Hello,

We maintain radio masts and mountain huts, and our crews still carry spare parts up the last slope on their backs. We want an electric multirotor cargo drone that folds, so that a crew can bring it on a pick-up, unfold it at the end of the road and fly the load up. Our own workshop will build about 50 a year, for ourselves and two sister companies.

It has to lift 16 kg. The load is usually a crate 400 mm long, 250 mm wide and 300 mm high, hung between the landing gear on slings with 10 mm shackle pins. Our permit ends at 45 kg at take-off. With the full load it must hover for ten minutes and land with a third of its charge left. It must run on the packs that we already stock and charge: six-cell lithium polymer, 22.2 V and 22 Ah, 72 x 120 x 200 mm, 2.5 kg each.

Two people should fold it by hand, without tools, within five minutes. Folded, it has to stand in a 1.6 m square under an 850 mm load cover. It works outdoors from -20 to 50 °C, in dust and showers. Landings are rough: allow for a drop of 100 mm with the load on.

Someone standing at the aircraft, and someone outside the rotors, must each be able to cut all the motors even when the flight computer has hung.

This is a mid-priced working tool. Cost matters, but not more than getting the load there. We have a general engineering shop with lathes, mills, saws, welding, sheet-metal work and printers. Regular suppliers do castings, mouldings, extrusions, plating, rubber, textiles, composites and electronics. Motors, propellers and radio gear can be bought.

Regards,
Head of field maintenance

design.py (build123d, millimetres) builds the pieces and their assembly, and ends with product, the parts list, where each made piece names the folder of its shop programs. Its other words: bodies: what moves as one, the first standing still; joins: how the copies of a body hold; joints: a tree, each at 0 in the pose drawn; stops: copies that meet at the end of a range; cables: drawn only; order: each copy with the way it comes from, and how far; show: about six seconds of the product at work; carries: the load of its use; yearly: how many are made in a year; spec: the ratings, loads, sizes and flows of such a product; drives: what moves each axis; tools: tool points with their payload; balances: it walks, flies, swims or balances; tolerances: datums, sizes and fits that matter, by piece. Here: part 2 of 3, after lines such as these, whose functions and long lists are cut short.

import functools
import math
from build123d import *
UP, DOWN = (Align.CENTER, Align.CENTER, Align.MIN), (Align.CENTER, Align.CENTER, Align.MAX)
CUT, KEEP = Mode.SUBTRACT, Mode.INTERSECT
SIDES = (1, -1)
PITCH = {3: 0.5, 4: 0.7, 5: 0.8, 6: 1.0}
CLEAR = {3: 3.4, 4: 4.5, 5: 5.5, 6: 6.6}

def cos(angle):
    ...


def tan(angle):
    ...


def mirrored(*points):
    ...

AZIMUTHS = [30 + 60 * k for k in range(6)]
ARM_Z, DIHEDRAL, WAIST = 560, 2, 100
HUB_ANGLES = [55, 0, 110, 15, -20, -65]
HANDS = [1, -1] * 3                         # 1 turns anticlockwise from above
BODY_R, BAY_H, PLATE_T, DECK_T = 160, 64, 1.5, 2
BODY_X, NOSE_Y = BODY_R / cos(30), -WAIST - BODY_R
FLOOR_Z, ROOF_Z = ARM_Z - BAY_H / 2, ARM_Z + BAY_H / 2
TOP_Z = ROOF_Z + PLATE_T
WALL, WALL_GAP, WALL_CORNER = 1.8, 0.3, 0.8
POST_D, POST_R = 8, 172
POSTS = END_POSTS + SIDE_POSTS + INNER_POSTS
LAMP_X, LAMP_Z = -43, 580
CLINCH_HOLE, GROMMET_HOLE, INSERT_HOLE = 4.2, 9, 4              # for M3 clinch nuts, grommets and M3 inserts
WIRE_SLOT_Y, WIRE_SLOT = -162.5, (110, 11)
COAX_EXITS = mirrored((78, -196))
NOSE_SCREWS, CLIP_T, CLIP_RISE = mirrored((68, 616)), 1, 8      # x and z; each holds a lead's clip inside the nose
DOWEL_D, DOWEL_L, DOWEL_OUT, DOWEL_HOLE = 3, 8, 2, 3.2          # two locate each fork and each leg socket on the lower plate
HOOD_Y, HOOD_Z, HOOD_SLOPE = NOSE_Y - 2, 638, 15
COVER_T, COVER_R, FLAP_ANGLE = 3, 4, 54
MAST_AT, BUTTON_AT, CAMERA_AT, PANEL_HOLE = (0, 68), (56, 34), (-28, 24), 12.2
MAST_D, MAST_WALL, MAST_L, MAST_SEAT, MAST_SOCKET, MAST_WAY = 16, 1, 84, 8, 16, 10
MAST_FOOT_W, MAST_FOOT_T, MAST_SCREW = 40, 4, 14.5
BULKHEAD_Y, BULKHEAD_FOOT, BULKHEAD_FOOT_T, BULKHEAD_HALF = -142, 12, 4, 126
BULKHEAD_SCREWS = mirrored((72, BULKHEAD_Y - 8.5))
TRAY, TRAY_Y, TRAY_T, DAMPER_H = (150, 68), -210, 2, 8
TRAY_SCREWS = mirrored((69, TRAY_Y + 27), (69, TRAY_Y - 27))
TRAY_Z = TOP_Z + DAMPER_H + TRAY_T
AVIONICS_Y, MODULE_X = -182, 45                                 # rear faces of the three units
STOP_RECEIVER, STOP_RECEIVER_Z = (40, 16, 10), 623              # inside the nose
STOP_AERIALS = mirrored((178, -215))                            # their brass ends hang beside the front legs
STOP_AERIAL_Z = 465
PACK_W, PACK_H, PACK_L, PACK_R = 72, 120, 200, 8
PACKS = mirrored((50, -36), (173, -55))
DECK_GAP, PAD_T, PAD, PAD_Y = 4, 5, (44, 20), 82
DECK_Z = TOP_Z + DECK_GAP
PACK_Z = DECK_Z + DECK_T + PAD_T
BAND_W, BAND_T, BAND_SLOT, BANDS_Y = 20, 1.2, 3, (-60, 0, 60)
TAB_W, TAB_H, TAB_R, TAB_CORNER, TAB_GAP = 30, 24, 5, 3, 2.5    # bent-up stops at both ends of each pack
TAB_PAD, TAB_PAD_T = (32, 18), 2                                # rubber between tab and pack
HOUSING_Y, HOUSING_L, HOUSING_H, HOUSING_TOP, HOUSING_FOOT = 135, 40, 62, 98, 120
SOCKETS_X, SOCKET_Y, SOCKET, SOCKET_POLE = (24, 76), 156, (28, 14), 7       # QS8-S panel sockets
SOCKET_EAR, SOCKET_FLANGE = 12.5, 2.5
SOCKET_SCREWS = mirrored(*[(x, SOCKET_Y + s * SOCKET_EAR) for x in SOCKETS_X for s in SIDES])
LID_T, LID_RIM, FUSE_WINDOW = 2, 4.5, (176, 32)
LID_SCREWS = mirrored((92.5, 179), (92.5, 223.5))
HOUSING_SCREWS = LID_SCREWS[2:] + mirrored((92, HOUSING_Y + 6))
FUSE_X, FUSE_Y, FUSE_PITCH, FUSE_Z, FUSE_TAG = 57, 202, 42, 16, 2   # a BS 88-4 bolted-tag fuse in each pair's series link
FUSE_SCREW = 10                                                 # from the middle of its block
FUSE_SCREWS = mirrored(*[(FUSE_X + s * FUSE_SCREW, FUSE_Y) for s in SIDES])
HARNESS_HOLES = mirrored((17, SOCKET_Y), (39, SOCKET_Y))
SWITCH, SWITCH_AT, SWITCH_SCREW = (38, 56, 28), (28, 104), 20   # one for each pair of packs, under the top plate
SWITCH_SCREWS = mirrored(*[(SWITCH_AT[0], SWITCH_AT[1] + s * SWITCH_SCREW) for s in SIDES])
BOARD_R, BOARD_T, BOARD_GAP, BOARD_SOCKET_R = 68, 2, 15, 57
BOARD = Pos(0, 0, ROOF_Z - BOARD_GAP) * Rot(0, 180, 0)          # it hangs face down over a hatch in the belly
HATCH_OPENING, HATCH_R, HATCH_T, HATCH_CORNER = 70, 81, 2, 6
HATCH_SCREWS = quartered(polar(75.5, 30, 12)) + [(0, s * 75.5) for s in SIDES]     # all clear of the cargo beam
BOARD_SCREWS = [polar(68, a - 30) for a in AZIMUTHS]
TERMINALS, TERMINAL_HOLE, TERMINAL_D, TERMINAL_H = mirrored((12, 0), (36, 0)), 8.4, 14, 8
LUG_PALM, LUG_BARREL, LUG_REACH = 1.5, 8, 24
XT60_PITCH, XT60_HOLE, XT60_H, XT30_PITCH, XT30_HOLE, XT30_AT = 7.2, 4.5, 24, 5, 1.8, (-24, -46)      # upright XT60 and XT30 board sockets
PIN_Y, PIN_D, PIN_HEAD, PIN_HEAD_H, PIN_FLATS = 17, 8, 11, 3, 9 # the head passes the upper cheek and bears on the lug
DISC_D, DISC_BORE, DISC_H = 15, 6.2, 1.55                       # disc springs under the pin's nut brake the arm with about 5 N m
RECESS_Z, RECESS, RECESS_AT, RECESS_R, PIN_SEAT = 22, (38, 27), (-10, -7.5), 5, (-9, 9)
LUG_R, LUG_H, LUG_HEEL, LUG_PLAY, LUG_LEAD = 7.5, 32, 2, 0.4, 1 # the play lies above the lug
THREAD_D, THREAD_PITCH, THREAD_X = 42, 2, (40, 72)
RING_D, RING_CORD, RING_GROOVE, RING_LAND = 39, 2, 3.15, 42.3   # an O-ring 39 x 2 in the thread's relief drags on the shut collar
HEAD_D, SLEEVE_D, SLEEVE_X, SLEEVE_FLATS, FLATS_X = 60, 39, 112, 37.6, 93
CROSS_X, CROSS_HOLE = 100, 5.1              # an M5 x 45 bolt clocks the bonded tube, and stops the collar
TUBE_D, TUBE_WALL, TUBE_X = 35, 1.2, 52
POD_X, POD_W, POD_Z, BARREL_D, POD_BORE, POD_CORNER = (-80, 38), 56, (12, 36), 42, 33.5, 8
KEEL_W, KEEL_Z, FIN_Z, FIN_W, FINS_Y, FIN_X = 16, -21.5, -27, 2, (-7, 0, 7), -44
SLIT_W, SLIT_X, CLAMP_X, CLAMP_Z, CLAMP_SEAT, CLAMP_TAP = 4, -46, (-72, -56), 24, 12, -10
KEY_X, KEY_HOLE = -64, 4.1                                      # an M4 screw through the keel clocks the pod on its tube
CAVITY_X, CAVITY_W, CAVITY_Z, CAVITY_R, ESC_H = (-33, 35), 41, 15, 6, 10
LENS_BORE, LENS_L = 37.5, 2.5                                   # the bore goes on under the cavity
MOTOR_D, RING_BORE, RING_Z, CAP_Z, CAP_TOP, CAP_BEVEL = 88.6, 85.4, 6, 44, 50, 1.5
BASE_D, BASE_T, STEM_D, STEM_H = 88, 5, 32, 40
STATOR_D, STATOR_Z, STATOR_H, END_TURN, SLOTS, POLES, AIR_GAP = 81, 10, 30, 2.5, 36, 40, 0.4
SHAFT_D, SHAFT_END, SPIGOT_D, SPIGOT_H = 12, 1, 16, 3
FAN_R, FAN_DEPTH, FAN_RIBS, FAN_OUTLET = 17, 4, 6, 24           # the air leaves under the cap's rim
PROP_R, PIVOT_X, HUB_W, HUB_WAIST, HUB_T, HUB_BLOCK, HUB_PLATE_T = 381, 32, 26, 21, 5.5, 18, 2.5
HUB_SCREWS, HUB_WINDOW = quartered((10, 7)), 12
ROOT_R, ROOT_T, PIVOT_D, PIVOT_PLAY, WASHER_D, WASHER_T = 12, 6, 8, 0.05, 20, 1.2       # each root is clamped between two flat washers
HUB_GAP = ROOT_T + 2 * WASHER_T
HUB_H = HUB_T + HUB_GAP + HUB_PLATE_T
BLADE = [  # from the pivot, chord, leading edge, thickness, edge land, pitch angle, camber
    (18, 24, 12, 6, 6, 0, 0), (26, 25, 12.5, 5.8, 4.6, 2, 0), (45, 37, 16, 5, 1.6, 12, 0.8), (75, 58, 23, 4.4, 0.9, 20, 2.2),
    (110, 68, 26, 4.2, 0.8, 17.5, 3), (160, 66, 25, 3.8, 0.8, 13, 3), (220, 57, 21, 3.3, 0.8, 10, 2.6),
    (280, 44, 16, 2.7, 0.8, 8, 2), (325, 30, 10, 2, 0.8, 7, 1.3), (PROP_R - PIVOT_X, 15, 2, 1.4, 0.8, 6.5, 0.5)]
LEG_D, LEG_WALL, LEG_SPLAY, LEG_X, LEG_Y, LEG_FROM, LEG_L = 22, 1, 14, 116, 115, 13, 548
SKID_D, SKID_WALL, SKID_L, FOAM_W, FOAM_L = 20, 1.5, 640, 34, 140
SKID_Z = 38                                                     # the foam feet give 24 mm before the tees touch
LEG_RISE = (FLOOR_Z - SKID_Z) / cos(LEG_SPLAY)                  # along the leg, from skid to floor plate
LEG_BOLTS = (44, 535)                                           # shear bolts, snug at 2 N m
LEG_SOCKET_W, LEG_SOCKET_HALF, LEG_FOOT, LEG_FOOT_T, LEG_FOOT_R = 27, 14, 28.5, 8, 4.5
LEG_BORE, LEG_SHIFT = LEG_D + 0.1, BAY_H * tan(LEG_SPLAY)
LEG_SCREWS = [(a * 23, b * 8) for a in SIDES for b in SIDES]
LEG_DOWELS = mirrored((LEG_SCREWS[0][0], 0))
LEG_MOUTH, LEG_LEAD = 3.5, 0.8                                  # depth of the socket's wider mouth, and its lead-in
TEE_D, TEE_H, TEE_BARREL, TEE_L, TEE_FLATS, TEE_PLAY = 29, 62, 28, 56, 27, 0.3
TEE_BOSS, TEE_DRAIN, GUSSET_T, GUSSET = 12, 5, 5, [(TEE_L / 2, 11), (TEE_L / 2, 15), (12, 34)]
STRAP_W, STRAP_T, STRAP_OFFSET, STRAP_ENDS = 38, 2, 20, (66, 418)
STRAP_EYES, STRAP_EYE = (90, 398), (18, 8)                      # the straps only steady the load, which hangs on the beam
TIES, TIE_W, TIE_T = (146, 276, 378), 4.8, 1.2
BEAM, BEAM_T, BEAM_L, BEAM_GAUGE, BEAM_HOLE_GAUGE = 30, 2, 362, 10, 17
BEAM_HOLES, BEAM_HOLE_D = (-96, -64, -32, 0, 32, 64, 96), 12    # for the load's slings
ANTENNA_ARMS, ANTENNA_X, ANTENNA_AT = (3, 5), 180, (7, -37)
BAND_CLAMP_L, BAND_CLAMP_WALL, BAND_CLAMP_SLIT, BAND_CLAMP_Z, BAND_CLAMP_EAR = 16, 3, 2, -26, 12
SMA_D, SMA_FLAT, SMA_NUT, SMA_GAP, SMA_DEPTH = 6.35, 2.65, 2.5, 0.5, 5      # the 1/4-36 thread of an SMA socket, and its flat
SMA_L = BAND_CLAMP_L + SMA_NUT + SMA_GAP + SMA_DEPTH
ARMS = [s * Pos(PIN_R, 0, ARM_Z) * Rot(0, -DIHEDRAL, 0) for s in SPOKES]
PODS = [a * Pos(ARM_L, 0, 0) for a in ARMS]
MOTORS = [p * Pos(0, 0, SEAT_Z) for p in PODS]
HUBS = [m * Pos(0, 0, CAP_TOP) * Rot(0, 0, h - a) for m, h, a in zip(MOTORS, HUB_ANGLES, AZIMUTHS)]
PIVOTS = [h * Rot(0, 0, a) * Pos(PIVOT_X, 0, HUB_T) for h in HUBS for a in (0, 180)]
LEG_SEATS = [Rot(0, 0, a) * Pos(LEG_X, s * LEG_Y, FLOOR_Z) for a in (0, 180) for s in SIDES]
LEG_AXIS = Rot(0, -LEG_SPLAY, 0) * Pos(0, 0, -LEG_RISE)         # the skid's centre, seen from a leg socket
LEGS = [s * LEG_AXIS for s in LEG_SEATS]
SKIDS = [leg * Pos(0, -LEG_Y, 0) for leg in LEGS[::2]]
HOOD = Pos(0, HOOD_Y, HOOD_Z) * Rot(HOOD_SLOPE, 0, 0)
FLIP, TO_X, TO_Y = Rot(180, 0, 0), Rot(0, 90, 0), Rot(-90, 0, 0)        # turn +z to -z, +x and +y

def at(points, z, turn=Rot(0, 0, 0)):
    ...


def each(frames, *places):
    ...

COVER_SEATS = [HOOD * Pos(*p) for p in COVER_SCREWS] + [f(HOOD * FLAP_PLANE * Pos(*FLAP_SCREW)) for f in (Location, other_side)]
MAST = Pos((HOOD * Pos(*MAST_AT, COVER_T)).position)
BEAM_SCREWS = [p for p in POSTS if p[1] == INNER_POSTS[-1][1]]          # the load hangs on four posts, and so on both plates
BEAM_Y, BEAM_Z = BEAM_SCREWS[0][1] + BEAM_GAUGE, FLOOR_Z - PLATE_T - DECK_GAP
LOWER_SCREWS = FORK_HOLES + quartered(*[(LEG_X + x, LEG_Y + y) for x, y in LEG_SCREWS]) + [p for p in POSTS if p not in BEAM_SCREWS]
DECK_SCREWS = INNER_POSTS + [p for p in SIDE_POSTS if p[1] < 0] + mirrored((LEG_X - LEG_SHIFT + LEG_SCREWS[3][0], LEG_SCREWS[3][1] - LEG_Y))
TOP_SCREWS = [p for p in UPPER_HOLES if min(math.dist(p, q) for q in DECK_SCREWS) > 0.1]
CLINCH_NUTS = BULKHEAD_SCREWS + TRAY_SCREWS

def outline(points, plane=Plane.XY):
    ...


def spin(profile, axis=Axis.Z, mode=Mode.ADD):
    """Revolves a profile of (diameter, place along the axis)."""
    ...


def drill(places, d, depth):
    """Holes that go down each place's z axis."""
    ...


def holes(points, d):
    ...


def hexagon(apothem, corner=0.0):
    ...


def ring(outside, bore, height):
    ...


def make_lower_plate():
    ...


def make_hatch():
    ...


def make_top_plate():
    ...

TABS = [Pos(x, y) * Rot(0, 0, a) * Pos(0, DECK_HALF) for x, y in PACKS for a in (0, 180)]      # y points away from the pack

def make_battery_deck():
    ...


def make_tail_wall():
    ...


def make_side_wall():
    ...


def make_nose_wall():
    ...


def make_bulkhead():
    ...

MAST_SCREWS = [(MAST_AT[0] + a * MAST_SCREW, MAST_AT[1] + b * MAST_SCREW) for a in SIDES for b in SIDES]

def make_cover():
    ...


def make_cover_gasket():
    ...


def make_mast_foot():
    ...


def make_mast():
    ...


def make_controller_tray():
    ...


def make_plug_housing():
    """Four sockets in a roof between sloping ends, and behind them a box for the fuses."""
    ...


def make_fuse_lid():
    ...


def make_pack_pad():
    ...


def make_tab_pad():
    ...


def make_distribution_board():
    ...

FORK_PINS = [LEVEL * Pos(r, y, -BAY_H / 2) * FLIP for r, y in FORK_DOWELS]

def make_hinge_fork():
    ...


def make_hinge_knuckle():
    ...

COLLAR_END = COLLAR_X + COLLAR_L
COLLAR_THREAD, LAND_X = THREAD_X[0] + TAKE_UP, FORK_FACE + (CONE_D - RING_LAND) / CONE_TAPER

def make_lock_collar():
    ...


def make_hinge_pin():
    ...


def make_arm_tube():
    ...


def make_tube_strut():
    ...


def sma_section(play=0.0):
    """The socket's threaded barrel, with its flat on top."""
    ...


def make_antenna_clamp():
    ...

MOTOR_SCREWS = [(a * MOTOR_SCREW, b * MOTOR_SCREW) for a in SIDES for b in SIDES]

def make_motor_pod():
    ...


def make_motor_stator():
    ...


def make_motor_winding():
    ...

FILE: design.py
def make_motor_rotor():
    """The bell with its magnets, fan ribs, shaft and the spigot for the propeller."""
    spigot, top = SPIGOT_D - 0.05, CAP_TOP + SPIGOT_H
    with BuildPart() as part:
        spin([(0, SHAFT_END), (SHAFT_D, SHAFT_END), (SHAFT_D, STEM_H), (SPIGOT_D, STEM_H), (SPIGOT_D, CAP_Z), (RING_BORE, CAP_Z), (RING_BORE, RING_Z), (MOTOR_D, RING_Z),
              (MOTOR_D, CAP_TOP - CAP_BEVEL), (MOTOR_D - 2 * CAP_BEVEL, CAP_TOP), (spigot, CAP_TOP), (spigot, top - 0.5), (spigot - 1, top), (0, top)])
        with BuildSketch(Plane.XY.offset(STATOR_Z)):
            with PolarLocations(STATOR_D / 2 + AIR_GAP + 1, POLES):
                Rectangle(2, 5.2)
        extrude(amount=STATOR_H)
        with BuildSketch(Plane.XY.offset(CAP_Z + FAN_DEPTH / 2)):
            with PolarLocations(MOTOR_D / 2, FAN_RIBS):
                Rectangle(2 * (MOTOR_D - RING_BORE), FAN_OUTLET)
        extrude(amount=FAN_DEPTH / 2, mode=CUT)
        with BuildSketch(Plane.XY.offset(CAP_Z)):
            Circle(RING_BORE / 2 - 0.5)
            Circle(FAN_R, mode=CUT)
            with PolarLocations(MOTOR_D / 4, FAN_RIBS, 30):
                Rectangle(MOTOR_D / 2, 2, mode=CUT)
        extrude(amount=FAN_DEPTH, mode=CUT)
        drill(at(HUB_SCREWS, CAP_TOP), 3, CAP_TOP - CAP_Z)
    return part.part


def make_propeller_hub():
    """Foot, top plate, pivot bolts and washers, as they come clamped together."""
    pivots = mirrored((PIVOT_X, 0))
    with BuildPart() as part:
        with BuildSketch():
            Rectangle(2 * PIVOT_X, HUB_WAIST)
            with Locations(*pivots):
                Circle(HUB_W / 2)
            holes(HUB_SCREWS, CLEAR[3])
            Circle(HUB_WINDOW / 2, mode=CUT)
        extrude(amount=HUB_H)
        with Locations(*[(s * (HUB_BLOCK + PIVOT_X / 2), 0, HUB_T) for s in SIDES]):
            Box(PIVOT_X, HUB_W, HUB_GAP, align=UP, mode=CUT)
        drill([FLIP], SPIGOT_D, HUB_T)
        with Locations(*at(pivots, HUB_T)):
            Cylinder(PIVOT_D / 2, HUB_GAP, align=UP)
        with Locations(*at(pivots, HUB_T), *at(pivots, HUB_T + HUB_GAP - WASHER_T)):
            Cylinder(WASHER_D / 2, WASHER_T, align=UP)
        with Locations(*at(pivots, HUB_H)):
            add(make_screw("button", 5, HUB_PLATE_T))
    return part.part


CHORD_STEPS = (0, 0.06, 0.16, 0.3, 0.5, 0.75, 1)
CHORD_FULLNESS = (0, 0.52, 0.86, 1, 0.88, 0.5, 0)


def blade_line(row, side):
    """A section's back (1), mean line (0) or face (-1), from the leading to the trailing edge."""
    x, chord, lead, thickness, land, angle, camber = row
    return [(x, lead - u * chord, (lead - u * chord) * tan(angle) + 4 * camber * u * (1 - u) + side * (land + (thickness - land) * f) / 2)
            for u, f in zip(CHORD_STEPS, CHORD_FULLNESS)]


def blade_section(row):
    back, face = blade_line(row, 1), blade_line(row, -1)
    curves = [Edge.make_spline([Vector(p) for p in line], parameters=[u ** 0.7 for u in CHORD_STEPS]) for line in (back, face)]
    return Face(Wire([curves[0], Edge.make_line(back[-1], face[-1]), curves[1], Edge.make_line(face[0], back[0])]))


@functools.cache
def make_blade_ccw():
    sections = [blade_section(row) for row in BLADE]
    with BuildPart() as part:
        loft(sections)
        with BuildSketch():
            Circle(ROOT_R)
            Rectangle(BLADE[0][0], 2 * ROOT_R, align=(Align.MIN, Align.CENTER))
            Circle((PIVOT_D + PIVOT_PLAY) / 2, mode=CUT)
        extrude(amount=ROOT_T / 2, both=True)
    return part.part


def make_blade_cw():
    blade = make_blade_ccw()
    with BuildPart() as part:
        mirror(blade, about=Plane.XZ)
    return part.part


# ================================================================ legs
def leg_socket_profile():
    half = LEG_SOCKET_HALF / cos(LEG_SPLAY)
    lean = [(z, -z * tan(LEG_SPLAY)) for z in (LEG_FOOT_T, BAY_H - LEG_FOOT_T)]
    side = lambda s: [(s * LEG_FOOT, 0), (s * LEG_FOOT, LEG_FOOT_T), *[(x + s * half, z) for z, x in lean],
                      (s * LEG_FOOT - LEG_SHIFT, BAY_H - LEG_FOOT_T), (s * LEG_FOOT - LEG_SHIFT, BAY_H)]
    with BuildSketch() as sketch:
        add(outline(side(1) + side(-1)[::-1]))
        fillet([v for v in sketch.vertices() if abs(abs(v.X + v.Y * tan(LEG_SPLAY)) - half) < 0.01], LEG_FOOT_R)
    return sketch.sketch


def make_leg_socket():
    with BuildPart() as part:
        with BuildSketch(Plane.XZ):
            add(leg_socket_profile())
        extrude(amount=LEG_SOCKET_W / 2, both=True)
        drill([LEG_AXIS * Pos(0, 0, LEG_RISE - 10) * FLIP], LEG_BORE, LEG_FROM + LEG_L - LEG_RISE + 10)
        with Locations(LEG_AXIS * Pos(0, 0, LEG_RISE + LEG_MOUTH)):
            Cylinder(LEG_BORE / 2 + LEG_LEAD, 10, align=DOWN, mode=CUT)
            Cone(LEG_BORE / 2 + LEG_LEAD, LEG_BORE / 2, LEG_LEAD, align=UP, mode=CUT)
        drill(at(LEG_DOWELS, 0, FLIP), DOWEL_D, LEG_FOOT_T + 2)
        drill([LEG_AXIS * Pos(0, LEG_SOCKET_W / 2, LEG_BOLTS[1]) * TO_Y], CLEAR[5], LEG_SOCKET_W)
        drill([Pos(x, y, 0) * FLIP for x, y in LEG_SCREWS] + [Pos(x - LEG_SHIFT, y, BAY_H) for x, y in LEG_SCREWS], 4, LEG_FOOT_T + 2)
    return part.part


def make_leg_tube():
    with BuildPart() as part:
        add(ring(LEG_D, LEG_D - 2 * LEG_WALL, LEG_L))
        drill([Pos(0, LEG_D / 2, z - LEG_FROM) * TO_Y for z in LEG_BOLTS], CLEAR[5], LEG_D)
    return part.part


def make_skid_tube():
    with BuildPart() as part:
        with BuildSketch(Plane.XZ):
            Circle(SKID_D / 2)
            Circle(SKID_D / 2 - SKID_WALL, mode=CUT)
        extrude(amount=SKID_L / 2, both=True)
        drill([Pos(SKID_D / 2, s * LEG_Y, 0) * TO_X for s in SIDES], CLEAR[5], SKID_D)
    return part.part


def make_skid_tee():
    with BuildPart() as part:
        Cylinder(TEE_BARREL / 2, TEE_L, rotation=(90, 0, 0))
        spin([(0, 0), (TEE_BARREL - 1, 0), (TEE_D, 20), (TEE_D, TEE_H - 2), (TEE_D - 4, TEE_H), (0, TEE_H)])
        extrude(outline(GUSSET + [(-y, z) for y, z in GUSSET[::-1]], Plane.YZ), amount=GUSSET_T / 2, both=True)
        bolts = [Pos(0, 0, LEG_BOLTS[0]) * TO_Y, TO_X]
        with Locations(*bolts):
            Cylinder(TEE_BOSS / 2, TEE_FLATS)
        ends = [b * turn * Pos(0, 0, TEE_FLATS / 2) for b in bolts for turn in (Rot(0, 0, 0), FLIP)]
        with Locations(*ends):
            Cylinder(TEE_BOSS / 2, 2, align=UP, mode=CUT)
        drill(ends[::2], CLEAR[5], TEE_FLATS)
        drill([(0, 0, TEE_H)], LEG_D + TEE_PLAY, TEE_H - LEG_FROM)
        drill([(0, 0, LEG_FROM)], TEE_DRAIN, LEG_FROM + TEE_BARREL)
        Cylinder((SKID_D + TEE_PLAY) / 2, TEE_L, rotation=(90, 0, 0), mode=CUT)
    return part.part


def foam_section():
    with BuildSketch() as sketch:
        with Locations((0, (FOAM_W / 2 - SKID_Z) / 2)):
            SlotOverall(SKID_Z + FOAM_W / 2, FOAM_W, rotation=90)
        Circle(SKID_D / 2, mode=CUT)
    return sketch.sketch


def make_skid_foam():
    with BuildPart() as part:
        with BuildSketch(Plane.XZ):
            add(foam_section())
        extrude(amount=FOAM_L / 2, both=True)
    return part.part


def make_cargo_beam():
    with BuildPart() as part:
        extrude(outline([(0, 0), (BEAM, 0), (BEAM, BEAM_T), (BEAM_T, BEAM_T), (BEAM_T, BEAM), (0, BEAM)], Plane.YZ), amount=BEAM_L / 2, both=True)
        drill([(x, BEAM_GAUGE, BEAM_T) for x, _ in BEAM_SCREWS], CLEAR[4], BEAM_T)
        drill([Pos(x, BEAM_T, BEAM_HOLE_GAUGE) * TO_Y for x in BEAM_HOLES], BEAM_HOLE_D, BEAM_T)
    return part.part


def make_cargo_strap():
    with BuildPart() as part:
        with BuildSketch() as plan:
            with Locations((STRAP_OFFSET, sum(STRAP_ENDS) / 2)):
                RectangleRounded(STRAP_W, STRAP_ENDS[1] - STRAP_ENDS[0], 10)
            with Locations(*[(LEG_D / 2 + 1.5, z) for z in TIES]):
                SlotOverall(TIE_W + 4, 3, rotation=90, mode=CUT)
            with Locations(*[(STRAP_OFFSET, z) for z in STRAP_EYES]):
                SlotOverall(*STRAP_EYE, rotation=90, mode=CUT)
        extrude(amount=STRAP_T)
    return part.part


# ================================================================ bought parts
KEY = {"cap": {3: 2.5, 4: 3, 5: 4, 6: 5}, "button": {3: 2, 4: 2.5, 5: 3, 6: 4}}


def make_screw(head, d, length):
    across, high = {"cap": {3: (5.5, 3), 4: (7, 4), 5: (8.5, 5)}, "button": {3: (5.7, 1.65), 4: (7.6, 2.2), 5: (9.5, 2.75), 6: (10.5, 3.3)}}[head][d]
    crown = [(across, 0.9 * high), (0.9 * across, high)] if head == "cap" else [(across, 0.15 * high), (0.85 * across, 0.55 * high), (0.48 * across, high)]
    with BuildPart() as part:
        spin([(0, -length), (0.8 * d, -length), (d, 0.1 * d - length), (d, 0), (across, 0), *crown, (0, high)])
        with BuildSketch(Plane.XY.offset(high)):
            RegularPolygon(KEY[head][d] / 2, 6, major_radius=False)
        extrude(amount=-0.55 * high, mode=CUT)
    return part.part


def make_nut(d, flats, body, high):
    with BuildPart() as part:
        extrude(hexagon(flats / 2), amount=body)
        Cylinder(0.46 * flats, high, align=UP)
        Cylinder(d / 2, high, align=UP, mode=CUT)
    return part.part


def make_locknut(d):
    return make_nut(d, *{3: (5.5, 2.4, 4), 5: (8, 4.7, 6.2), 6: (10, 5.2, 7)}[d])


def make_round(profile, axis=Axis.Z):
    with BuildPart() as part:
        spin(profile, axis)
    return part.part


def make_post():
    with BuildPart() as part:
        Cylinder(POST_D / 2, BAY_H, align=UP)
        drill([Pos(0, 0, BAY_H), FLIP], 4, 12)
    return part.part


def make_damper():
    return make_round([(0, -4), (3, -4), (3, 0), (8, 0), (8, 2), (6.5, 4), (8, 6), (8, DAMPER_H), (3, DAMPER_H), (3, DAMPER_H - 5), (0, DAMPER_H - 5)])


def make_grommet():
    return make_round([(6.6, -1.5), (11.5, -1.5), (11.5, 0), (GROMMET_HOLE, 0), (GROMMET_HOLE, PLATE_T), (11.5, PLATE_T), (11.5, PLATE_T + 1.5), (6.6, PLATE_T + 1.5)])


def make_edge_trim():
    with BuildPart() as part:
        with BuildSketch(Plane.XY.offset(-1)):
            SlotOverall(WIRE_SLOT[0] + 3, WIRE_SLOT[1] + 3)
        extrude(amount=PLATE_T + 2)
        with BuildSketch():
            SlotOverall(WIRE_SLOT[0] + 4, WIRE_SLOT[1] + 4)
            SlotOverall(*WIRE_SLOT, mode=CUT)
        extrude(amount=PLATE_T, mode=CUT)
        with BuildSketch(Plane.XY.offset(-1)):
            SlotOverall(WIRE_SLOT[0] - 2, WIRE_SLOT[1] - 2)
        extrude(amount=PLATE_T + 2, mode=CUT)
    return part.part


def make_dowel():
    return make_round([(0, 0), (DOWEL_D - 0.6, 0), (DOWEL_D, 0.3), (DOWEL_D, DOWEL_L - 0.3), (DOWEL_D - 0.6, DOWEL_L), (0, DOWEL_L)])


def make_o_ring():
    with BuildPart() as part:
        Torus((RING_D + RING_CORD) / 2, RING_CORD / 2)
    return part.part


def make_speed_controller():
    with BuildPart() as part:
        with BuildSketch():
            with Locations((sum(CAVITY_X) / 2, 0)):
                RectangleRounded(CAVITY_X[1] - CAVITY_X[0] - 1, CAVITY_W - 1, CAVITY_R)
        extrude(amount=ESC_H)
        Box(36, 18, 22, align=DOWN)                             # the capacitors hang into the barrel
    return part.part


def make_tip_lamp():
    return make_round([(0, -LENS_L), (LENS_BORE - 0.1, -LENS_L), (LENS_BORE - 0.1, 0), (40, 0), (40, 2), (34, 4.5), (20, 6.5), (0, 7)], Axis.X)


def make_block(width, length, height, corner=3, bevel=1.0):
    with BuildPart() as part:
        with BuildSketch():
            RectangleRounded(width, length, corner)
        extrude(amount=height)
        chamfer(part.edges().group_by(Axis.Z)[-1], bevel)
    return part.part


def make_pack():
    with BuildPart() as part:
        Box(PACK_W, PACK_L, PACK_H, align=UP)
        fillet(part.edges(), PACK_R)
    return part.part


def make_pack_strap():
    def loop(grow):
        with BuildSketch(Plane.XZ) as sketch:
            with Locations((0, -PAD_T - DECK_T - grow)):
                Rectangle(PACK_W + 2 * grow, PACK_H + PAD_T + DECK_T + 2 * grow, align=(Align.CENTER, Align.MIN))
            fillet(sketch.vertices().group_by(Axis.Y)[-1], PACK_R + grow)
        return sketch.sketch

    with BuildPart() as part:
        extrude(loop(BAND_T), amount=BAND_W / 2, both=True)
        with Locations((0, 0, PACK_H)):                         # the overlap of hook and loop
            Box(44, BAND_W, 3, align=UP)
        extrude(loop(0), amount=BAND_W / 2, both=True, mode=CUT)
    return part.part


def make_connector(width, depth, height, key, pins=(), pin_d=0.0):
    """A plug or socket body, keyed by two cut corners, with its solder pins."""
    with BuildPart() as part:
        with BuildSketch() as plan:
            Rectangle(width, depth)
            chamfer(plan.vertices().group_by(Axis.X)[0], key)
        extrude(amount=height)
        if pins:
            with Locations(*[(x, 0, 0) for x in pins]):
                Cylinder(pin_d / 2, BOARD_T + 1.5, align=DOWN)
    return part.part


def make_battery_socket():
    with BuildPart() as part:
        Box(*SOCKET, 18, align=DOWN)
        with BuildSketch():
            Rectangle(SOCKET[0] + 6, SOCKET[1] + 5)
            SlotCenterToCenter(2 * SOCKET_EAR, 8, rotation=90)
            holes([(0, s * SOCKET_EAR) for s in SIDES], CLEAR[3])
        extrude(amount=SOCKET_FLANGE)
    return part.part


def make_cable_lug():
    with BuildPart() as part:
        with BuildSketch():
            with Locations((0, 4)):
                SlotOverall(20, 12, rotation=90)
            Circle(3.2, mode=CUT)
        extrude(amount=LUG_PALM)
        with Locations(Pos(0, LUG_REACH, LUG_BARREL / 2) * TO_Y):
            Cylinder(LUG_BARREL / 2, 14, align=DOWN)
    return part.part


def make_terminal_boot():
    """A hood that grips the terminal, and covers its screw and lug."""
    with BuildPart() as part:
        with Locations((0, 0, 2)):
            Cylinder(TERMINAL_D / 2 + 1.5, TERMINAL_H + LUG_BARREL, align=UP)
        with Locations((0, 0, TERMINAL_H - 0.5)):
            Box(15, LUG_REACH, LUG_BARREL + 2.5, align=(Align.CENTER, Align.MIN, Align.MIN))
        Cylinder(TERMINAL_D / 2 - 0.2, TERMINAL_H + LUG_BARREL + 0.5, align=UP, mode=CUT)
        Box(12.2, LUG_REACH, TERMINAL_H + LUG_BARREL + 0.5, align=(Align.CENTER, Align.MIN, Align.MIN), mode=CUT)
    return part.part


FUSE_STUDS, STUD_H = mirrored((FUSE_PITCH / 2, 0)), 12.5


def make_fuse_block():
    with BuildPart() as part:
        with BuildSketch():
            RectangleRounded(FUSE_PITCH + 18, 20, 4)
            holes(mirrored((FUSE_SCREW, 0)), 3)
        extrude(amount=6)
        with Locations(*FUSE_STUDS):
            Cylinder(7, FUSE_Z, align=UP)
            Cylinder(3, FUSE_Z + STUD_H, align=UP)
    return part.part


def make_main_fuse():
    with BuildPart() as part:
        with BuildSketch():
            SlotCenterToCenter(FUSE_PITCH, 13)
            holes(FUSE_STUDS, CLEAR[6])
        extrude(amount=FUSE_TAG)
        with Locations(Pos(0, 0, FUSE_TAG / 2) * TO_X):
            Cylinder(8.75, 26)
    return part.part


def make_battery_switch():
    with BuildPart() as part:
        add(make_block(*SWITCH))
        drill([Pos(0, s * SWITCH_SCREW) * FLIP for s in SIDES], 3, 6)
    return part.part


def make_lead_clip():
    with BuildPart() as part:
        with BuildSketch(Plane.YZ):
            with Locations((-3.5, 0)):
                Rectangle(CLIP_RISE + 3.5, CLIP_T, align=Align.MIN)
            with Locations((CLIP_RISE, 2 * CLIP_T)):
                Circle(2 * CLIP_T)
                Circle(CLIP_T, mode=CUT)
        extrude(amount=3.5, both=True)
        drill([(0, 0, CLIP_T)], CLEAR[3], CLIP_T)
    return part.part


def make_stop_aerial():
    return make_round([(0, 0), (3.5, 0), (3.5, -6), (6, -7), (6, -13), (9, -13), (9, -21), (0, -21)])


def make_gnss_receiver():
    return make_round([(MAST_WAY, 0), (MAST_D + 0.2, 0), (MAST_D + 0.2, -9), (21, -9), (22, 0), (66, 1), (72, 3), (72, 5), (66, 7), (0, 8), (0, 2), (MAST_WAY, 2)])


def make_button():
    return make_round([(0, -14), (12, -14), (12, 0), (15, 0), (15, 7), (13.5, 8), (10, 8), (10, 11), (9, 11.5), (0, 11.5)])


def make_camera():
    with BuildPart() as part:
        spin([(0, -9), (12, -9), (12, 0), (16, 0), (16, 5), (0, 5)])
        with Locations(Pos(0, -6, 14) * Rot(90 - HOOD_SLOPE, 0, 0)):
            Cylinder(13, 24)
            Cylinder(7, 16, align=UP)
        split(bisect_by=Plane.XY)
        Cylinder(6, 9, align=DOWN)
    return part.part


def make_status_lamp():
    with BuildPart() as part:
        with BuildSketch():
            Ellipse(8, 26)
        extrude(amount=9)
        fillet(part.edges().group_by(Axis.Z)[-1], 2)
    return part.part


def make_antenna_socket():
    with BuildPart() as part:
        extrude(hexagon(4.5), amount=9)
        Cylinder(2.5, 14, align=UP)
        extrude(sma_section(), amount=SMA_L, dir=(0, 0, -1))
    return part.part


def make_antenna():
    with BuildPart() as part:
        spin([(SMA_D, 0), (11, 0), (11, 18), (9, 19), (0, 19), (0, SMA_DEPTH), (SMA_D, SMA_DEPTH)], Axis.X)
        with BuildSketch(Plane.XZ):
            with Locations((12, 0)):
                RectangleRounded(13, 56, 3, align=(Align.CENTER, Align.MAX))
        extrude(amount=3.5, both=True)
    return part.part


def make_cable_tie():
    def loop(grow):
        with BuildSketch() as sketch:
            Circle(LEG_D / 2)
            Rectangle(LEG_D / 2 + 0.5, LEG_D / 2 + STRAP_T, align=Align.MIN)
            make_hull()
            if grow:
                offset(amount=grow)
        return sketch.sketch

    with BuildPart() as part:
        extrude(loop(TIE_T), amount=TIE_W / 2, both=True)
        with Locations(Rot(0, 0, -60) * Pos(LEG_D / 2 + 0.5, 0, 0)):
            Box(5, 7, 7, align=(Align.MIN, Align.CENTER, Align.CENTER))
            Box(32, TIE_T, TIE_W, align=(Align.MIN, Align.CENTER, Align.CENTER))
        extrude(loop(0), amount=TIE_W / 2, both=True, mode=CUT)
    return part.part


def make_skid_plug():
    bore = SKID_D - 2 * SKID_WALL
    return make_round([(bore - 4, -12), (bore - 1, -12), (bore + 0.6, -10), (bore + 0.6, 0), (SKID_D + 2, 0), (SKID_D + 2, 2), (SKID_D - 2, 4), (0, 4), (0, 0), (bore - 4, 0)])


XT60S = [BOARD * Rot(0, 0, 180 - a) * Pos(BOARD_SOCKET_R, 0, BOARD_T) * Rot(0, 0, 90) for a in AZIMUTHS]
XT30S, STUDS = BOARD * Pos(*XT30_AT, BOARD_T), each([BOARD], *at(TERMINALS, BOARD_T))
FUSE_BLOCKS, ROOF_TOP = at(mirrored((FUSE_X, FUSE_Y)), TOP_Z), TOP_Z + HOUSING_H
FUSE_LUGS = each(FUSE_BLOCKS, *at(FUSE_STUDS, FUSE_Z + FUSE_TAG, Rot(0, 0, 180)))
SOCKET_HANDS = (1, -1)                      # the inner socket's plus and the outer socket's minus lie toward the middle
BATTERY_SOCKETS = [Pos(s * x, SOCKET_Y, ROOF_TOP) * Rot(0, 0, 180 * (s == hand)) for x, hand in zip(SOCKETS_X, SOCKET_HANDS) for s in SIDES]
CLIPS = [Pos(x, NOSE_Y + WALL, z) * TO_Y * Rot(0, 0, 180) for x, z in NOSE_SCREWS]
AERIALS = [Pos(x, y, STOP_AERIAL_Z) * Rot(0, -30 * s, 0) for (x, y), s in zip(STOP_AERIALS, SIDES)]
DOWEL_SEATS = each(each(ARMS, *FORK_PINS) + each(LEG_SEATS, *at(LEG_DOWELS, 0, FLIP)), Pos(0, 0, DOWEL_OUT - DOWEL_L))
PIN_FOOT = Pos(0, PIN_Y, -RECESS_Z) * FLIP
PACK_SEATS = at(PACKS, PACK_Z)
CLAMPS = [ARMS[k] * Pos(ANTENNA_X, 0, 0) for k in ANTENNA_ARMS]
STRAP_LEGS = LEGS[1:3]                      # the front pair
LEG_CROSS_BOLTS = [leg * p for leg, s in zip(LEGS, SIDES * 2) for p in (*[Pos(0, 0, z) * Rot(90 * s, 0, 0) for z in LEG_BOLTS], TO_X * FLIP)]      # z toward the nut
SKID_ENDS = each(SKIDS, *[Rot(0, 0, a) * Pos(0, SKID_L / 2, 0) * TO_Y for a in (0, 180)])
PANEL_PARTS = [HOOD * Pos(*p, COVER_T) for p in (BUTTON_AT, CAMERA_AT)]
BLADES = {hand: [p * Pos(0, 0, HUB_GAP / 2) for k, p in enumerate(PIVOTS) if HANDS[k // 2] == hand] for hand in SIDES}
CONTROLLER, POWER_MODULE, RECEIVER = (42, 54, 20), (34, 53, 15), (36, 51, 13)

if __name__ == "__main__":
    def copies(piece, places):
        return [place * piece for place in places]

    def unit(size, x):
        return Pos(x, AVIONICS_Y - size[1] / 2, TRAY_Z) * make_block(*size)

    assembly = Compound(children=[
        Pos(0, 0, FLOOR_Z - PLATE_T) * make_lower_plate(),  # Lower plate-1
        Pos(0, 0, ROOF_Z) * make_top_plate(),  # Top plate-1
        Pos(0, 0, DECK_Z) * make_battery_deck(),  # Battery deck-1
        make_nose_wall(),  # Nose wall-1
        *copies(make_tail_wall(), [Pos(0, 0, ARM_Z) * Rot(0, a, 0) for a in (0, 180)]),  # Tail wall
        *copies(make_side_wall(), [Pos(0, 0, ARM_Z) * Rot(a, b, 0) for a in (0, 180) for b in (0, 180)]),  # Side wall
        *copies(make_post(), at(POSTS, FLOOR_Z)),  # Plate post
        *copies(make_screw("button", 4, 10), at(LOWER_SCREWS, FLOOR_Z - PLATE_T, FLIP) + at(TOP_SCREWS, TOP_Z)),  # Plate screw, thread lock
        *copies(ring(8, 4.3, DECK_GAP), at(DECK_SCREWS, TOP_Z) + at(BEAM_SCREWS, BEAM_Z)),  # Spacer
        *copies(make_screw("button", 4, 16), at(DECK_SCREWS, DECK_Z + DECK_T)),  # Deck screw, thread lock
        *copies(make_round([(3, -0.9), (CLINCH_HOLE, -0.9), (CLINCH_HOLE, 0), (6.3, 0), (6.3, 1.5), (3, 1.5)]), at(CLINCH_NUTS, ROOF_Z, FLIP) + at(HATCH_SCREWS, FLOOR_Z)),  # Clinch nut
        *copies(make_grommet(), at(COAX_EXITS, FLOOR_Z - PLATE_T) + at(HARNESS_HOLES, ROOF_Z)),  # Grommet
        Pos(0, WIRE_SLOT_Y, ROOF_Z) * make_edge_trim(),  # Slot grommet-1
        make_bulkhead(),  # Bulkhead-1
        HOOD * make_cover(),  # Cover-1
        HOOD * make_cover_gasket(),  # Cover gasket-1
        *copies(make_round([(3, -6), (INSERT_HOLE, -6), (INSERT_HOLE, 0), (3, 0)]), COVER_SEATS + at(HOUSING_SCREWS, TOP_Z, FLIP) + at(SOCKET_SCREWS + LID_SCREWS, ROOF_TOP)),  # Insert
        *copies(make_screw("button", 3, 8), each(COVER_SEATS, Pos(0, 0, COVER_T)) + at(HOUSING_SCREWS, ROOF_Z, FLIP) + at(BULKHEAD_SCREWS, TOP_Z + BULKHEAD_FOOT_T)),  # Cover screw, nylon patch
        *copies(make_screw("button", 3, 8), at(SOCKET_SCREWS, ROOF_TOP + SOCKET_FLANGE) + at(LID_SCREWS, ROOF_TOP + LID_T)),  # Housing screw, nylon patch
        *copies(make_screw("button", 3, 8), each(CLIPS, Pos(0, 0, -WALL) * FLIP)),  # Nose screw
        *copies(make_lead_clip(), CLIPS),  # Lead clip
        MAST * make_mast_foot(),  # Mast foot-1
        MAST * Pos(0, 0, MAST_SEAT) * make_mast(),  # Mast-1
        MAST * Pos(0, 0, MAST_SEAT + MAST_L) * make_gnss_receiver(),  # GNSS receiver-1
        *copies(make_screw("button", 3, 12), each([HOOD], *at(MAST_SCREWS, COVER_T + MAST_FOOT_T))),  # Mast screw
        *copies(make_locknut(3), each([HOOD], *at(MAST_SCREWS, 0, FLIP)) + each(CLAMPS, Pos(0, -BAND_CLAMP_EAR / 2, BAND_CLAMP_Z) * TO_Y * FLIP) + each(CLIPS, Pos(0, 0, CLIP_T))),  # Locknut M3
        PANEL_PARTS[0] * make_button(),  # Stop button-1
        PANEL_PARTS[1] * make_camera(),  # Camera-1
        *copies(make_nut(12, 14, 2.5, 2.5), each(PANEL_PARTS, Pos(0, 0, -COVER_T) * FLIP)),  # Panel nut
        Pos(LAMP_X, NOSE_Y, LAMP_Z) * Rot(90, 0, 0) * make_status_lamp(),  # Status lamp-1
        *copies(make_damper(), at(TRAY_SCREWS, TOP_Z)),  # Tray damper
        Pos(0, TRAY_Y, TRAY_Z - TRAY_T) * make_controller_tray(),  # Controller tray-1
        unit(CONTROLLER, 0),  # Flight controller-1
        unit(POWER_MODULE, MODULE_X),  # Power module-1
        unit(RECEIVER, -MODULE_X),  # Radio receiver-1
        Pos(0, NOSE_Y + WALL, STOP_RECEIVER_Z) * TO_Y * make_block(*STOP_RECEIVER),  # Stop receiver-1
        *copies(make_stop_aerial(), AERIALS),  # Stop antenna
        *copies(make_battery_switch(), at(mirrored(SWITCH_AT), ROOF_Z, FLIP)),  # Battery switch
        *copies(make_screw("button", 3, 6), at(SWITCH_SCREWS, TOP_Z) + at(FUSE_SCREWS, ROOF_Z, FLIP)),  # Unit screw, thread lock

        *copies(make_screw("button", 3, 6), at(TRAY_SCREWS, TRAY_Z) + at(BOARD_SCREWS, TOP_Z) + each([BOARD], *at(BOARD_SCREWS, BOARD_T))),  # Board screw, thread lock
        *copies(make_nut(3, 5.5, BOARD_GAP, BOARD_GAP), at(BOARD_SCREWS, ROOF_Z - BOARD_GAP)),  # Board spacer
        BOARD * make_distribution_board(),  # Distribution board-1
        Pos(0, 0, FLOOR_Z - PLATE_T - HATCH_T) * make_hatch(),  # Hatch-1
        *copies(make_screw("button", 3, 6), at(HATCH_SCREWS, FLOOR_Z - PLATE_T - HATCH_T, FLIP)),  # Hatch screw, nylon patch
        *copies(make_connector(15.6, 8, XT60_H / 2, 2, (-XT60_PITCH / 2, XT60_PITCH / 2), XT60_HOLE - 0.2), XT60S),  # Motor socket
        *copies(make_connector(15.6, 8, XT60_H / 2, 2), each(XT60S, Pos(0, 0, XT60_H / 2))),  # Motor plug
        XT30S * make_connector(10.2, 5.2, 8, 1.2, (-XT30_PITCH / 2, XT30_PITCH / 2), XT30_HOLE - 0.2),  # Avionics socket-1
        XT30S * Pos(0, 0, 8) * make_connector(10.2, 5.2, 8, 1.2),  # Avionics plug-1
        *copies(make_round([(6, -BOARD_T), (TERMINAL_HOLE - 0.2, -BOARD_T), (TERMINAL_HOLE - 0.2, 0), (TERMINAL_D, 0), (TERMINAL_D, TERMINAL_H), (6, TERMINAL_H)]), STUDS),  # Battery terminal
        *copies(make_cable_lug(), each(STUDS, Pos(0, 0, TERMINAL_H)) + FUSE_LUGS),  # Cable lug
        *copies(make_screw("button", 6, 8), each(STUDS, Pos(0, 0, TERMINAL_H + LUG_PALM))),  # Terminal screw, thread lock
        *copies(make_terminal_boot(), STUDS),  # Terminal boot
        Pos(0, 0, TOP_Z) * make_plug_housing(),  # Plug housing-1
        Pos(0, 0, ROOF_TOP) * make_fuse_lid(),  # Fuse lid-1
        *copies(make_fuse_block(), FUSE_BLOCKS),  # Fuse block
        *copies(make_main_fuse(), each(FUSE_BLOCKS, Pos(0, 0, FUSE_Z))),  # Main fuse
        *copies(make_battery_socket(), BATTERY_SOCKETS),  # Battery socket
        *copies(make_connector(*SOCKET, 24, 3), each(BATTERY_SOCKETS, Pos(0, 0, SOCKET_FLANGE))),  # Battery plug
        *copies(make_pack_pad(), each(PACK_SEATS, *[Pos(0, s * PAD_Y, -PAD_T) for s in SIDES])),  # Pack pad
        *copies(make_tab_pad(), each(TABS, Pos(0, TAB_R, DECK_Z + DECK_T + TAB_R + TAB_PAD[1] / 2) * TO_Y * FLIP)),  # Tab pad
        *copies(make_pack(), PACK_SEATS),  # Battery pack
        *copies(make_pack_strap(), each(PACK_SEATS, *[Pos(0, y, 0) for y in BANDS_Y])),  # Pack strap
        *copies(make_leg_socket(), LEG_SEATS),  # Leg socket
        *copies(make_leg_tube(), each(LEGS, Pos(0, 0, LEG_FROM))),  # Leg tube
        *copies(make_skid_tee(), LEGS),  # Skid tee
        *copies(make_skid_tube(), SKIDS),  # Skid tube
        *copies(make_skid_foam(), each(SKIDS, *[Rot(0, LEG_SPLAY, 0) * Pos(0, s * (SKID_L - FOAM_L) / 2, 0) for s in SIDES])),  # Skid foam
        *copies(make_skid_plug(), SKID_ENDS),  # Skid plug
        *copies(make_screw("cap", 5, 35), each(LEG_CROSS_BOLTS, FLIP * Pos(0, 0, TEE_FLATS / 2))),  # Leg bolt
        Pos(0, BEAM_Y, BEAM_Z) * FLIP * make_cargo_beam(),  # Cargo beam-1
        *copies(make_screw("button", 4, 16), at(BEAM_SCREWS, BEAM_Z - BEAM_T, FLIP)),  # Beam screw, thread lock
        *copies(make_cargo_strap(), [leg * Pos(0, y, 0) * Rot(90, 0, 0) for leg, y in zip(STRAP_LEGS, (LEG_D / 2 + STRAP_T, -LEG_D / 2))]),  # Cargo strap
        *copies(make_cable_tie(), [leg * Pos(0, 0, z) * Rot(a, 0, 0) for leg, a in zip(STRAP_LEGS, (0, 180)) for z in TIES]),  # Cable tie
        *copies(make_hinge_fork(), ARMS),  # Hinge fork
        *copies(make_dowel(), DOWEL_SEATS),  # Dowel
        *copies(make_hinge_knuckle(), ARMS),  # Hinge knuckle
        *copies(make_lock_collar(), ARMS),  # Lock collar
        *copies(make_o_ring(), each(ARMS, Pos(THREAD_X[0] - RING_GROOVE / 2, 0, 0) * TO_X)),  # Collar ring
        *copies(make_hinge_pin(), each(ARMS, Pos(0, PIN_Y, LUG_H / 2))),  # Hinge pin
        *copies(ring(DISC_D, DISC_BORE, DISC_H), each(ARMS, PIN_FOOT)),  # Disc spring pair
        *copies(make_locknut(6), each(ARMS, PIN_FOOT * Pos(0, 0, DISC_H)) + each(FUSE_LUGS, Pos(0, 0, LUG_PALM))),  # Locknut M6
        *copies(make_arm_tube(), each(ARMS, Pos(TUBE_X, 0, 0))),  # Arm tube
        *copies(make_tube_strut(), each(ARMS, Pos(TUBE_X, 0, 0))),  # Tube strut
        *copies(make_screw("cap", 5, 45), each(ARMS, Pos(CROSS_X, 0, SLEEVE_FLATS / 2))),  # Cross bolt
        *copies(make_locknut(5), each(ARMS, Pos(CROSS_X, 0, -SLEEVE_FLATS / 2) * FLIP * Rot(0, 0, 30)) + each(LEG_CROSS_BOLTS, Pos(0, 0, TEE_FLATS / 2))),  # Locknut M5
        *copies(make_antenna_clamp(), CLAMPS),  # Antenna clamp
        *copies(make_screw("cap", 3, 25), each(CLAMPS, Pos(0, ANTENNA_AT[0] + BAND_CLAMP_EAR / 2, BAND_CLAMP_Z) * TO_Y)),  # Antenna clamp screw
        *copies(make_antenna_socket(), each(CLAMPS, Pos(-BAND_CLAMP_L / 2, *ANTENNA_AT) * Rot(0, -90, 0) * Rot(0, 0, -90))),  # Antenna socket
        *copies(make_nut(SMA_D, 8, SMA_NUT, SMA_NUT), each(CLAMPS, Pos(BAND_CLAMP_L / 2, *ANTENNA_AT) * TO_X)),  # Antenna nut
        *copies(make_antenna(), each(CLAMPS, Pos(BAND_CLAMP_L / 2 + SMA_NUT + SMA_GAP, *ANTENNA_AT))),  # Antenna
        *copies(make_motor_pod(), PODS),  # Motor pod
        *copies(make_screw("cap", 4, 20), each(PODS, *[Pos(x, CLAMP_SEAT, CLAMP_Z) * TO_Y for x in CLAMP_X])),  # Pod clamp screw, thread lock
        *copies(make_speed_controller(), each(PODS, Pos(0, 0, CAVITY_Z))),  # Speed controller
        *copies(make_tip_lamp(), each(PODS, Pos(POD_X[1], 0, 0))),  # Tip lamp
        *copies(make_screw("button", 4, 6), each(PODS, Pos(KEY_X, 0, KEEL_Z) * FLIP)),  # Pod key screw, thread lock
        *copies(make_screw("cap", 3, 22), each(PODS, *at(MOTOR_SCREWS, POD_Z[0], FLIP)) + each(HUBS, *at(HUB_SCREWS, HUB_H))),  # Motor screw, thread lock
        *copies(make_motor_stator(), MOTORS),  # Motor stator
        *copies(make_motor_winding(), each(MOTORS, Pos(0, 0, STATOR_Z))),  # Motor winding
        *copies(make_motor_rotor(), each(HUBS, Pos(0, 0, -CAP_TOP))),  # Motor rotor
        *copies(make_propeller_hub(), HUBS),  # Propeller hub
        *copies(make_blade_ccw(), BLADES[1]),  # Propeller blade CCW
        *copies(make_blade_cw(), BLADES[-1]),  # Propeller blade CW
    ])


# ================================================================ product
def names(piece, *numbers):
    return [f"{piece}-{n}" for n in numbers]


def span(piece, first, count):
    return names(piece, *range(first, first + count))


def point(place, *xyz):
    return [round(v, 3) for v in (place * Pos(*xyz)).position]


def way(place, *xyz):
    return [round(v, 5) for v in (place * Pos(*xyz)).position - place.position]


def made(folder, material, finish, **more):
    return {"folder": folder, "material": material, "finish": finish, **more}


def bought(name, finish=None, material=None, grams=None, **more):
    return {"bought": name, **{k: v for k, v in dict(finish=finish, material=material, grams=grams).items() if v}, **more}


def thread(male, d, start, end, pitch=None):
    return {"male": male, "d": d, "pitch": pitch or PITCH[d], "from": list(start), "to": list(end)}


def along_z(male, d, z0, z1, pitch=None):
    return thread(male, d, (0, 0, z0), (0, 0, z1), pitch)


def tapped(d, points, z0, z1, male=False):
    return [thread(male, d, (x, y, z0), (x, y, z1)) for x, y in points]


ALU, BLACK, PLASTIC = "aluminium 6061-T6", "black anodised", "#202124 plastic"
MOTOR = "brushless outrunner motor 8130 with its bearings, balanced, 100 rpm/V, 50 V 80 A, 4.05 N m rated, 7.9 N m peak, sensorless"
PROPELLER = "folding propeller 30 x 11 inch with its hub, carbon-filled nylon, matched and balanced, sold in pairs of both hands"
SMA_PITCH = 0.706
XT60, XT30, QS8 = "XT60 connector pair, 60 A, 120 A peak", "XT30 connector pair, 15 A", "QS8-S anti-spark connector pair, 110 A, 300 A peak"
PIECES = {
    "Lower plate": made("lower_plate", "aluminium 7075-T6", BLACK),
    "Top plate": made("top_plate", "aluminium 7075-T6", BLACK),
    "Hatch": made("hatch", "ASA", PLASTIC),
    "Battery deck": made("battery_deck", ALU, BLACK),
    "Nose wall": made("nose_wall", "PA12", PLASTIC),
    "Tail wall": made("tail_wall", "ASA", PLASTIC),
    "Side wall": made("side_wall", "ASA", PLASTIC),
    "Bulkhead": made("bulkhead", "ASA", PLASTIC),
    "Plug housing": made("plug_housing", "ASA", "#3a3c3f plastic"),
    "Fuse lid": made("fuse_lid", "ASA", "#3a3c3f plastic"),
    "Cover": made("cover", "ASA", "#3a3c3f plastic"),
    "Cover gasket": made("cover_gasket", "silicone", "black rubber"),
    "Mast foot": made("mast_foot", "PA12", PLASTIC),
    "Mast": made("mast", ALU, BLACK),
    "Controller tray": made("controller_tray", "phenolic laminate", PLASTIC),
    "Distribution board": made("distribution_board", "FR4", "green"),
    "Pack pad": made("pack_pad", "rubber EPDM", "black rubber"),
    "Tab pad": made("tab_pad", "rubber EPDM", "black rubber"),
    "Leg socket": made("leg_socket", ALU, BLACK),
    "Leg tube": made("leg_tube", "aluminium 7075-T6", BLACK),
    "Skid tee": made("skid_tee", "PA12", PLASTIC),
    "Skid tube": made("skid_tube", "aluminium 7075-T6", BLACK),
    "Skid foam": made("skid_foam", "foam", "black rubber"),
    "Cargo beam": made("cargo_beam", ALU, BLACK),
    "Cargo strap": made("cargo_strap", "fabric", "#17181b plastic"),
    "Hinge fork": made("hinge_fork", ALU, BLACK),
    "Hinge knuckle": made("hinge_knuckle", ALU, BLACK, threads=[thread(True, THREAD_D, (THREAD_X[0], 0, 0), (THREAD_X[1], 0, 0), THREAD_PITCH)]),
    "Lock collar": made("lock_collar", ALU, BLACK, threads=[thread(False, THREAD_D, (COLLAR_THREAD, 0, 0), (COLLAR_END, 0, 0), THREAD_PITCH)]),
    "Hinge pin": made("hinge_pin", "stainless steel 303", "stainless steel"),
    "Arm tube": made("arm_tube", "aluminium 7075-T6", BLACK),
    "Tube strut": made("tube_strut", "PA12", PLASTIC),
    "Antenna clamp": made("antenna_clamp", "PA12", PLASTIC),
    "Motor pod": made("motor_pod", "aluminium 6063-T6", BLACK),
    "Motor stator": bought(MOTOR, BLACK, "aluminium", 405, threads=tapped(3, MOTOR_SCREWS, 0, BASE_T)),
    "Motor winding": bought(MOTOR, "copper", "copper", 157),
    "Motor rotor": bought(MOTOR, "#1b1c1f paint", "steel", 353, threads=tapped(3, HUB_SCREWS, CAP_TOP, CAP_Z)),
    "Propeller hub": bought(PROPELLER, BLACK, "aluminium", 72),
    "Propeller blade CCW": bought(PROPELLER, "#45484b plastic", "PA6-GF30", 54),
    "Propeller blade CW": bought(PROPELLER, "#45484b plastic", "PA6-GF30", 54),
    "Speed controller": bought("field-oriented ESC, 18 to 63 V, 40 A, 80 A peak, potted in an aluminium tray", BLACK, "aluminium", 85),
    "Tip lamp": bought("LED navigation lamp 5 V 1 W", "#2c3330 plastic", "PC", 8),
    "Battery pack": bought("lithium polymer battery 6S 22.2 V 22 Ah 25C, foil-wrapped, with protection board and thermistor", "#aab0ba paint", "plastic", 2500),
    "Pack strap": bought("hook-and-loop strap 20 x 450", "#1c1c1c plastic", "fabric", 8),
    "Flight controller": bought("flight controller 5 V 3 W with gyroscopes, accelerometers, barometer and six motor outputs", "#55585c paint", "aluminium", 56),
    "Power module": bought("power module, 18 to 63 V in, 5 V 5 A out, with voltage sense", "#55585c paint", "aluminium", 42),
    "Radio receiver": bought("2.4 GHz control, telemetry and video receiver 5 V 2 W", PLASTIC, "plastic", 24),
    "GNSS receiver": bought("GNSS receiver with compass 5 V 0.5 W", "#77797b plastic", "plastic", 32),
    "Stop button": bought("M12 latching stop button, twist to release, two normally closed contacts", PLASTIC, "plastic", 8, threads=[along_z(True, 12, 0, -10, 1)]),
    "Stop receiver": bought("868 MHz radio stop relay with two hand senders, 12 V 0.5 W, two latching contacts", PLASTIC, "plastic", 12),
    "Stop antenna": bought("868 MHz sleeve antenna on its coaxial lead", "brass", "brass", 5),
    "Battery switch": bought("solid-state battery switch 70 V, 150 A, 300 A peak, with precharge, enable loop and 12 V standby output", BLACK, "aluminium", 70,
                             threads=tapped(3, [(0, s * SWITCH_SCREW) for s in SIDES], 0, 6)),
    "Camera": bought("FPV camera 5 V 1 W on an M12 stud", "#2a2926 plastic", "plastic", 22, threads=[along_z(True, 12, 0, -9, 1)]),
    "Panel nut": bought("panel nut M12 x 1", "nickel", "brass", 1, threads=[along_z(False, 12, 0, 2.5, 1)]),
    "Status lamp": bought("LED status lamp 5 V 1 W on an adhesive pad", "white plastic", "PC", 9),
    "Antenna": bought("2.4 GHz blade antenna, SMA elbow", PLASTIC, "plastic", 9, threads=[thread(False, SMA_D, (0, 0, 0), (SMA_DEPTH, 0, 0), SMA_PITCH)]),
    "Antenna socket": bought("SMA bulkhead socket, long barrel with a flat", "brass", "brass", 6, threads=[along_z(True, SMA_D, -8, -SMA_L, SMA_PITCH)]),
    "Antenna nut": bought("SMA panel nut 1/4-36, serrated", "brass", "brass", 0.5, threads=[along_z(False, SMA_D, 0, SMA_NUT, SMA_PITCH)]),
    "Motor socket": bought(XT60, "#e2b007 plastic", "PA6", 3.5),
    "Motor plug": bought(XT60, "#e2b007 plastic", "PA6", 3.5),
    "Avionics socket": bought(XT30, "#e2b007 plastic", "PA6", 1),
    "Avionics plug": bought(XT30, "#e2b007 plastic", "PA6", 1),
    "Battery socket": bought(QS8, PLASTIC, "PA6", 16),
    "Battery plug": bought(QS8, PLASTIC, "PA6", 16),
    "Main fuse": bought("BS 88-4 bolted-tag fuse 200 A, 150 V DC, 20 kA breaking", "white plastic", "copper", 40),
    "Fuse block": bought("fuse block with two M6 studs 42 apart, 250 A", PLASTIC, "PA6", 22,
                         threads=tapped(3, mirrored((FUSE_SCREW, 0)), 0, 6) + tapped(6, FUSE_STUDS, FUSE_Z, FUSE_Z + STUD_H, male=True)),
    "Terminal boot": bought("push-on terminal boot for M6 lugs", "black rubber", "silicone", 2),
    "Battery terminal": bought("M6 solder terminal, 180 A", "tin", "brass", 9, threads=[along_z(False, 6, TERMINAL_H, -BOARD_T)]),
    "Cable lug": bought("tubular cable lug 10 mm2 M6, its barrel in heat-shrink", "tin", "copper", 5),
    "Plate post": bought("round spacer M4 x 64, tapped at both ends", BLACK, "aluminium", 8, threads=[along_z(False, 4, 0, 12), along_z(False, 4, BAY_H, BAY_H - 12)]),
    "Spacer": bought("spacer 8 x 4.3 x 4", BLACK, "aluminium", 0.4),
    "Board spacer": bought("hexagon spacer M3 x 15, tapped through", BLACK, "aluminium", 0.8, threads=[along_z(False, 3, 0, BOARD_GAP)]),
    "Tray damper": bought("anti-vibration bobbin M3, 8 x 8", "black rubber", "rubber", 1.2, threads=[along_z(True, 3, 0, -4), along_z(False, 3, DAMPER_H, DAMPER_H - 5)]),
    "Grommet": bought("rubber grommet 9 x 6.6", "black rubber", "rubber EPDM", 0.4),
    "Slot grommet": bought("rubber edge grommet for 1.5 mm sheet", "black rubber", "rubber EPDM", 2),
    "Lead clip": bought("nylon P-clip for a 2 mm lead", PLASTIC, "PA6", 0.2),
    "Collar ring": bought("ORING 39x2", "black rubber", "rubber NBR"),
    "Dowel": bought("ISO2338 3x8", "stainless steel"),
    "Skid plug": bought("rubber tube plug 20", "black rubber", "rubber EPDM", 3),
    "Cable tie": bought("cable tie 4.8 x 160", "white plastic", "PA6", 1),
    "Clinch nut": bought("CLINCH M3", "stainless steel"),       # the hardened kind, for sheet up to 90 HRB; pressed in after anodising
    "Insert": bought("INSERT M3x6"),
    "Plate screw, thread lock": bought("ISO7380 M4x10", "stainless steel"),
    "Deck screw, thread lock": bought("ISO7380 M4x16", "stainless steel"),
    "Beam screw, thread lock": bought("ISO7380 M4x16", "stainless steel"),
    "Pod key screw, thread lock": bought("ISO7380 M4x6", "stainless steel"),
    "Housing screw, nylon patch": bought("ISO7380 M3x8", "stainless steel"),
    "Nose screw": bought("ISO7380 M3x8", "stainless steel"),
    "Cover screw, nylon patch": bought("ISO7380 M3x8", "stainless steel"),
    "Hatch screw, nylon patch": bought("ISO7380 M3x6", "stainless steel"),
    "Mast screw": bought("ISO7380 M3x12", "stainless steel"),
    "Board screw, thread lock": bought("ISO7380 M3x6", "stainless steel"),
    "Unit screw, thread lock": bought("ISO7380 M3x6", "stainless steel"),
    "Terminal screw, thread lock": bought("ISO7380 M6x8", "stainless steel"),
    "Motor screw, thread lock": bought("ISO4762 M3x22", "stainless steel"),
    "Antenna clamp screw": bought("ISO4762 M3x25", "stainless steel"),
    "Pod clamp screw, thread lock": bought("ISO4762 M4x20", "stainless steel"),
    "Leg bolt": bought("ISO4762 M5x35", "stainless steel"),
    "Cross bolt": bought("ISO4762 M5x45", "stainless steel"),
    **{f"Locknut M{d}": bought(f"ISO10511 M{d}", "stainless steel") for d in (3, 5, 6)},
    "Disc spring pair": bought("disc springs 15 x 6.2 x 0.7, two nested, free height 1.8, 1,300 N at 1.55", "stainless steel", "stainless spring steel 301", 1.6),
}

PLATE_SCREW, BOARD_SCREW, MOTOR_SCREW_NAME = "Plate screw, thread lock", "Board screw, thread lock", "Motor screw, thread lock"
COVER_SCREW, DECK_SCREW, HOUSING_SCREW, UNIT_SCREW = "Cover screw, nylon patch", "Deck screw, thread lock", "Housing screw, nylon patch", "Unit screw, thread lock"
NUMBERS = range(1, 7)


def blade(n, j):
    return f"Propeller blade {'CCW' if HANDS[n - 1] > 0 else 'CW'}-{(n - 1) // 2 * 2 + j}"


def pair(piece, n):
    return names(piece, 2 * n - 1, 2 * n)


def antenna_parts(n):
    return [f"{p}-{ANTENNA_ARMS.index(n - 1) + 1 + 4 * (p == 'Locknut M3')}" for p in
            ("Antenna clamp", "Antenna clamp screw", "Locknut M3", "Antenna socket", "Antenna nut", "Antenna")] if n - 1 in ANTENNA_ARMS else []


def stowed(n):
    """The hub stands across its arm, and both blades lie back along it."""
    turn = (AZIMUTHS[n - 1] + 90 - HUB_ANGLES[n - 1] + 180) % 360 - 180
    return {f"rotor {n}": HANDS[n - 1] * turn, f"blade {n}a": 90, f"blade {n}b": -90}


BODIES, JOINTS, STOPS, DRIVES = {"frame": []}, [], [], []
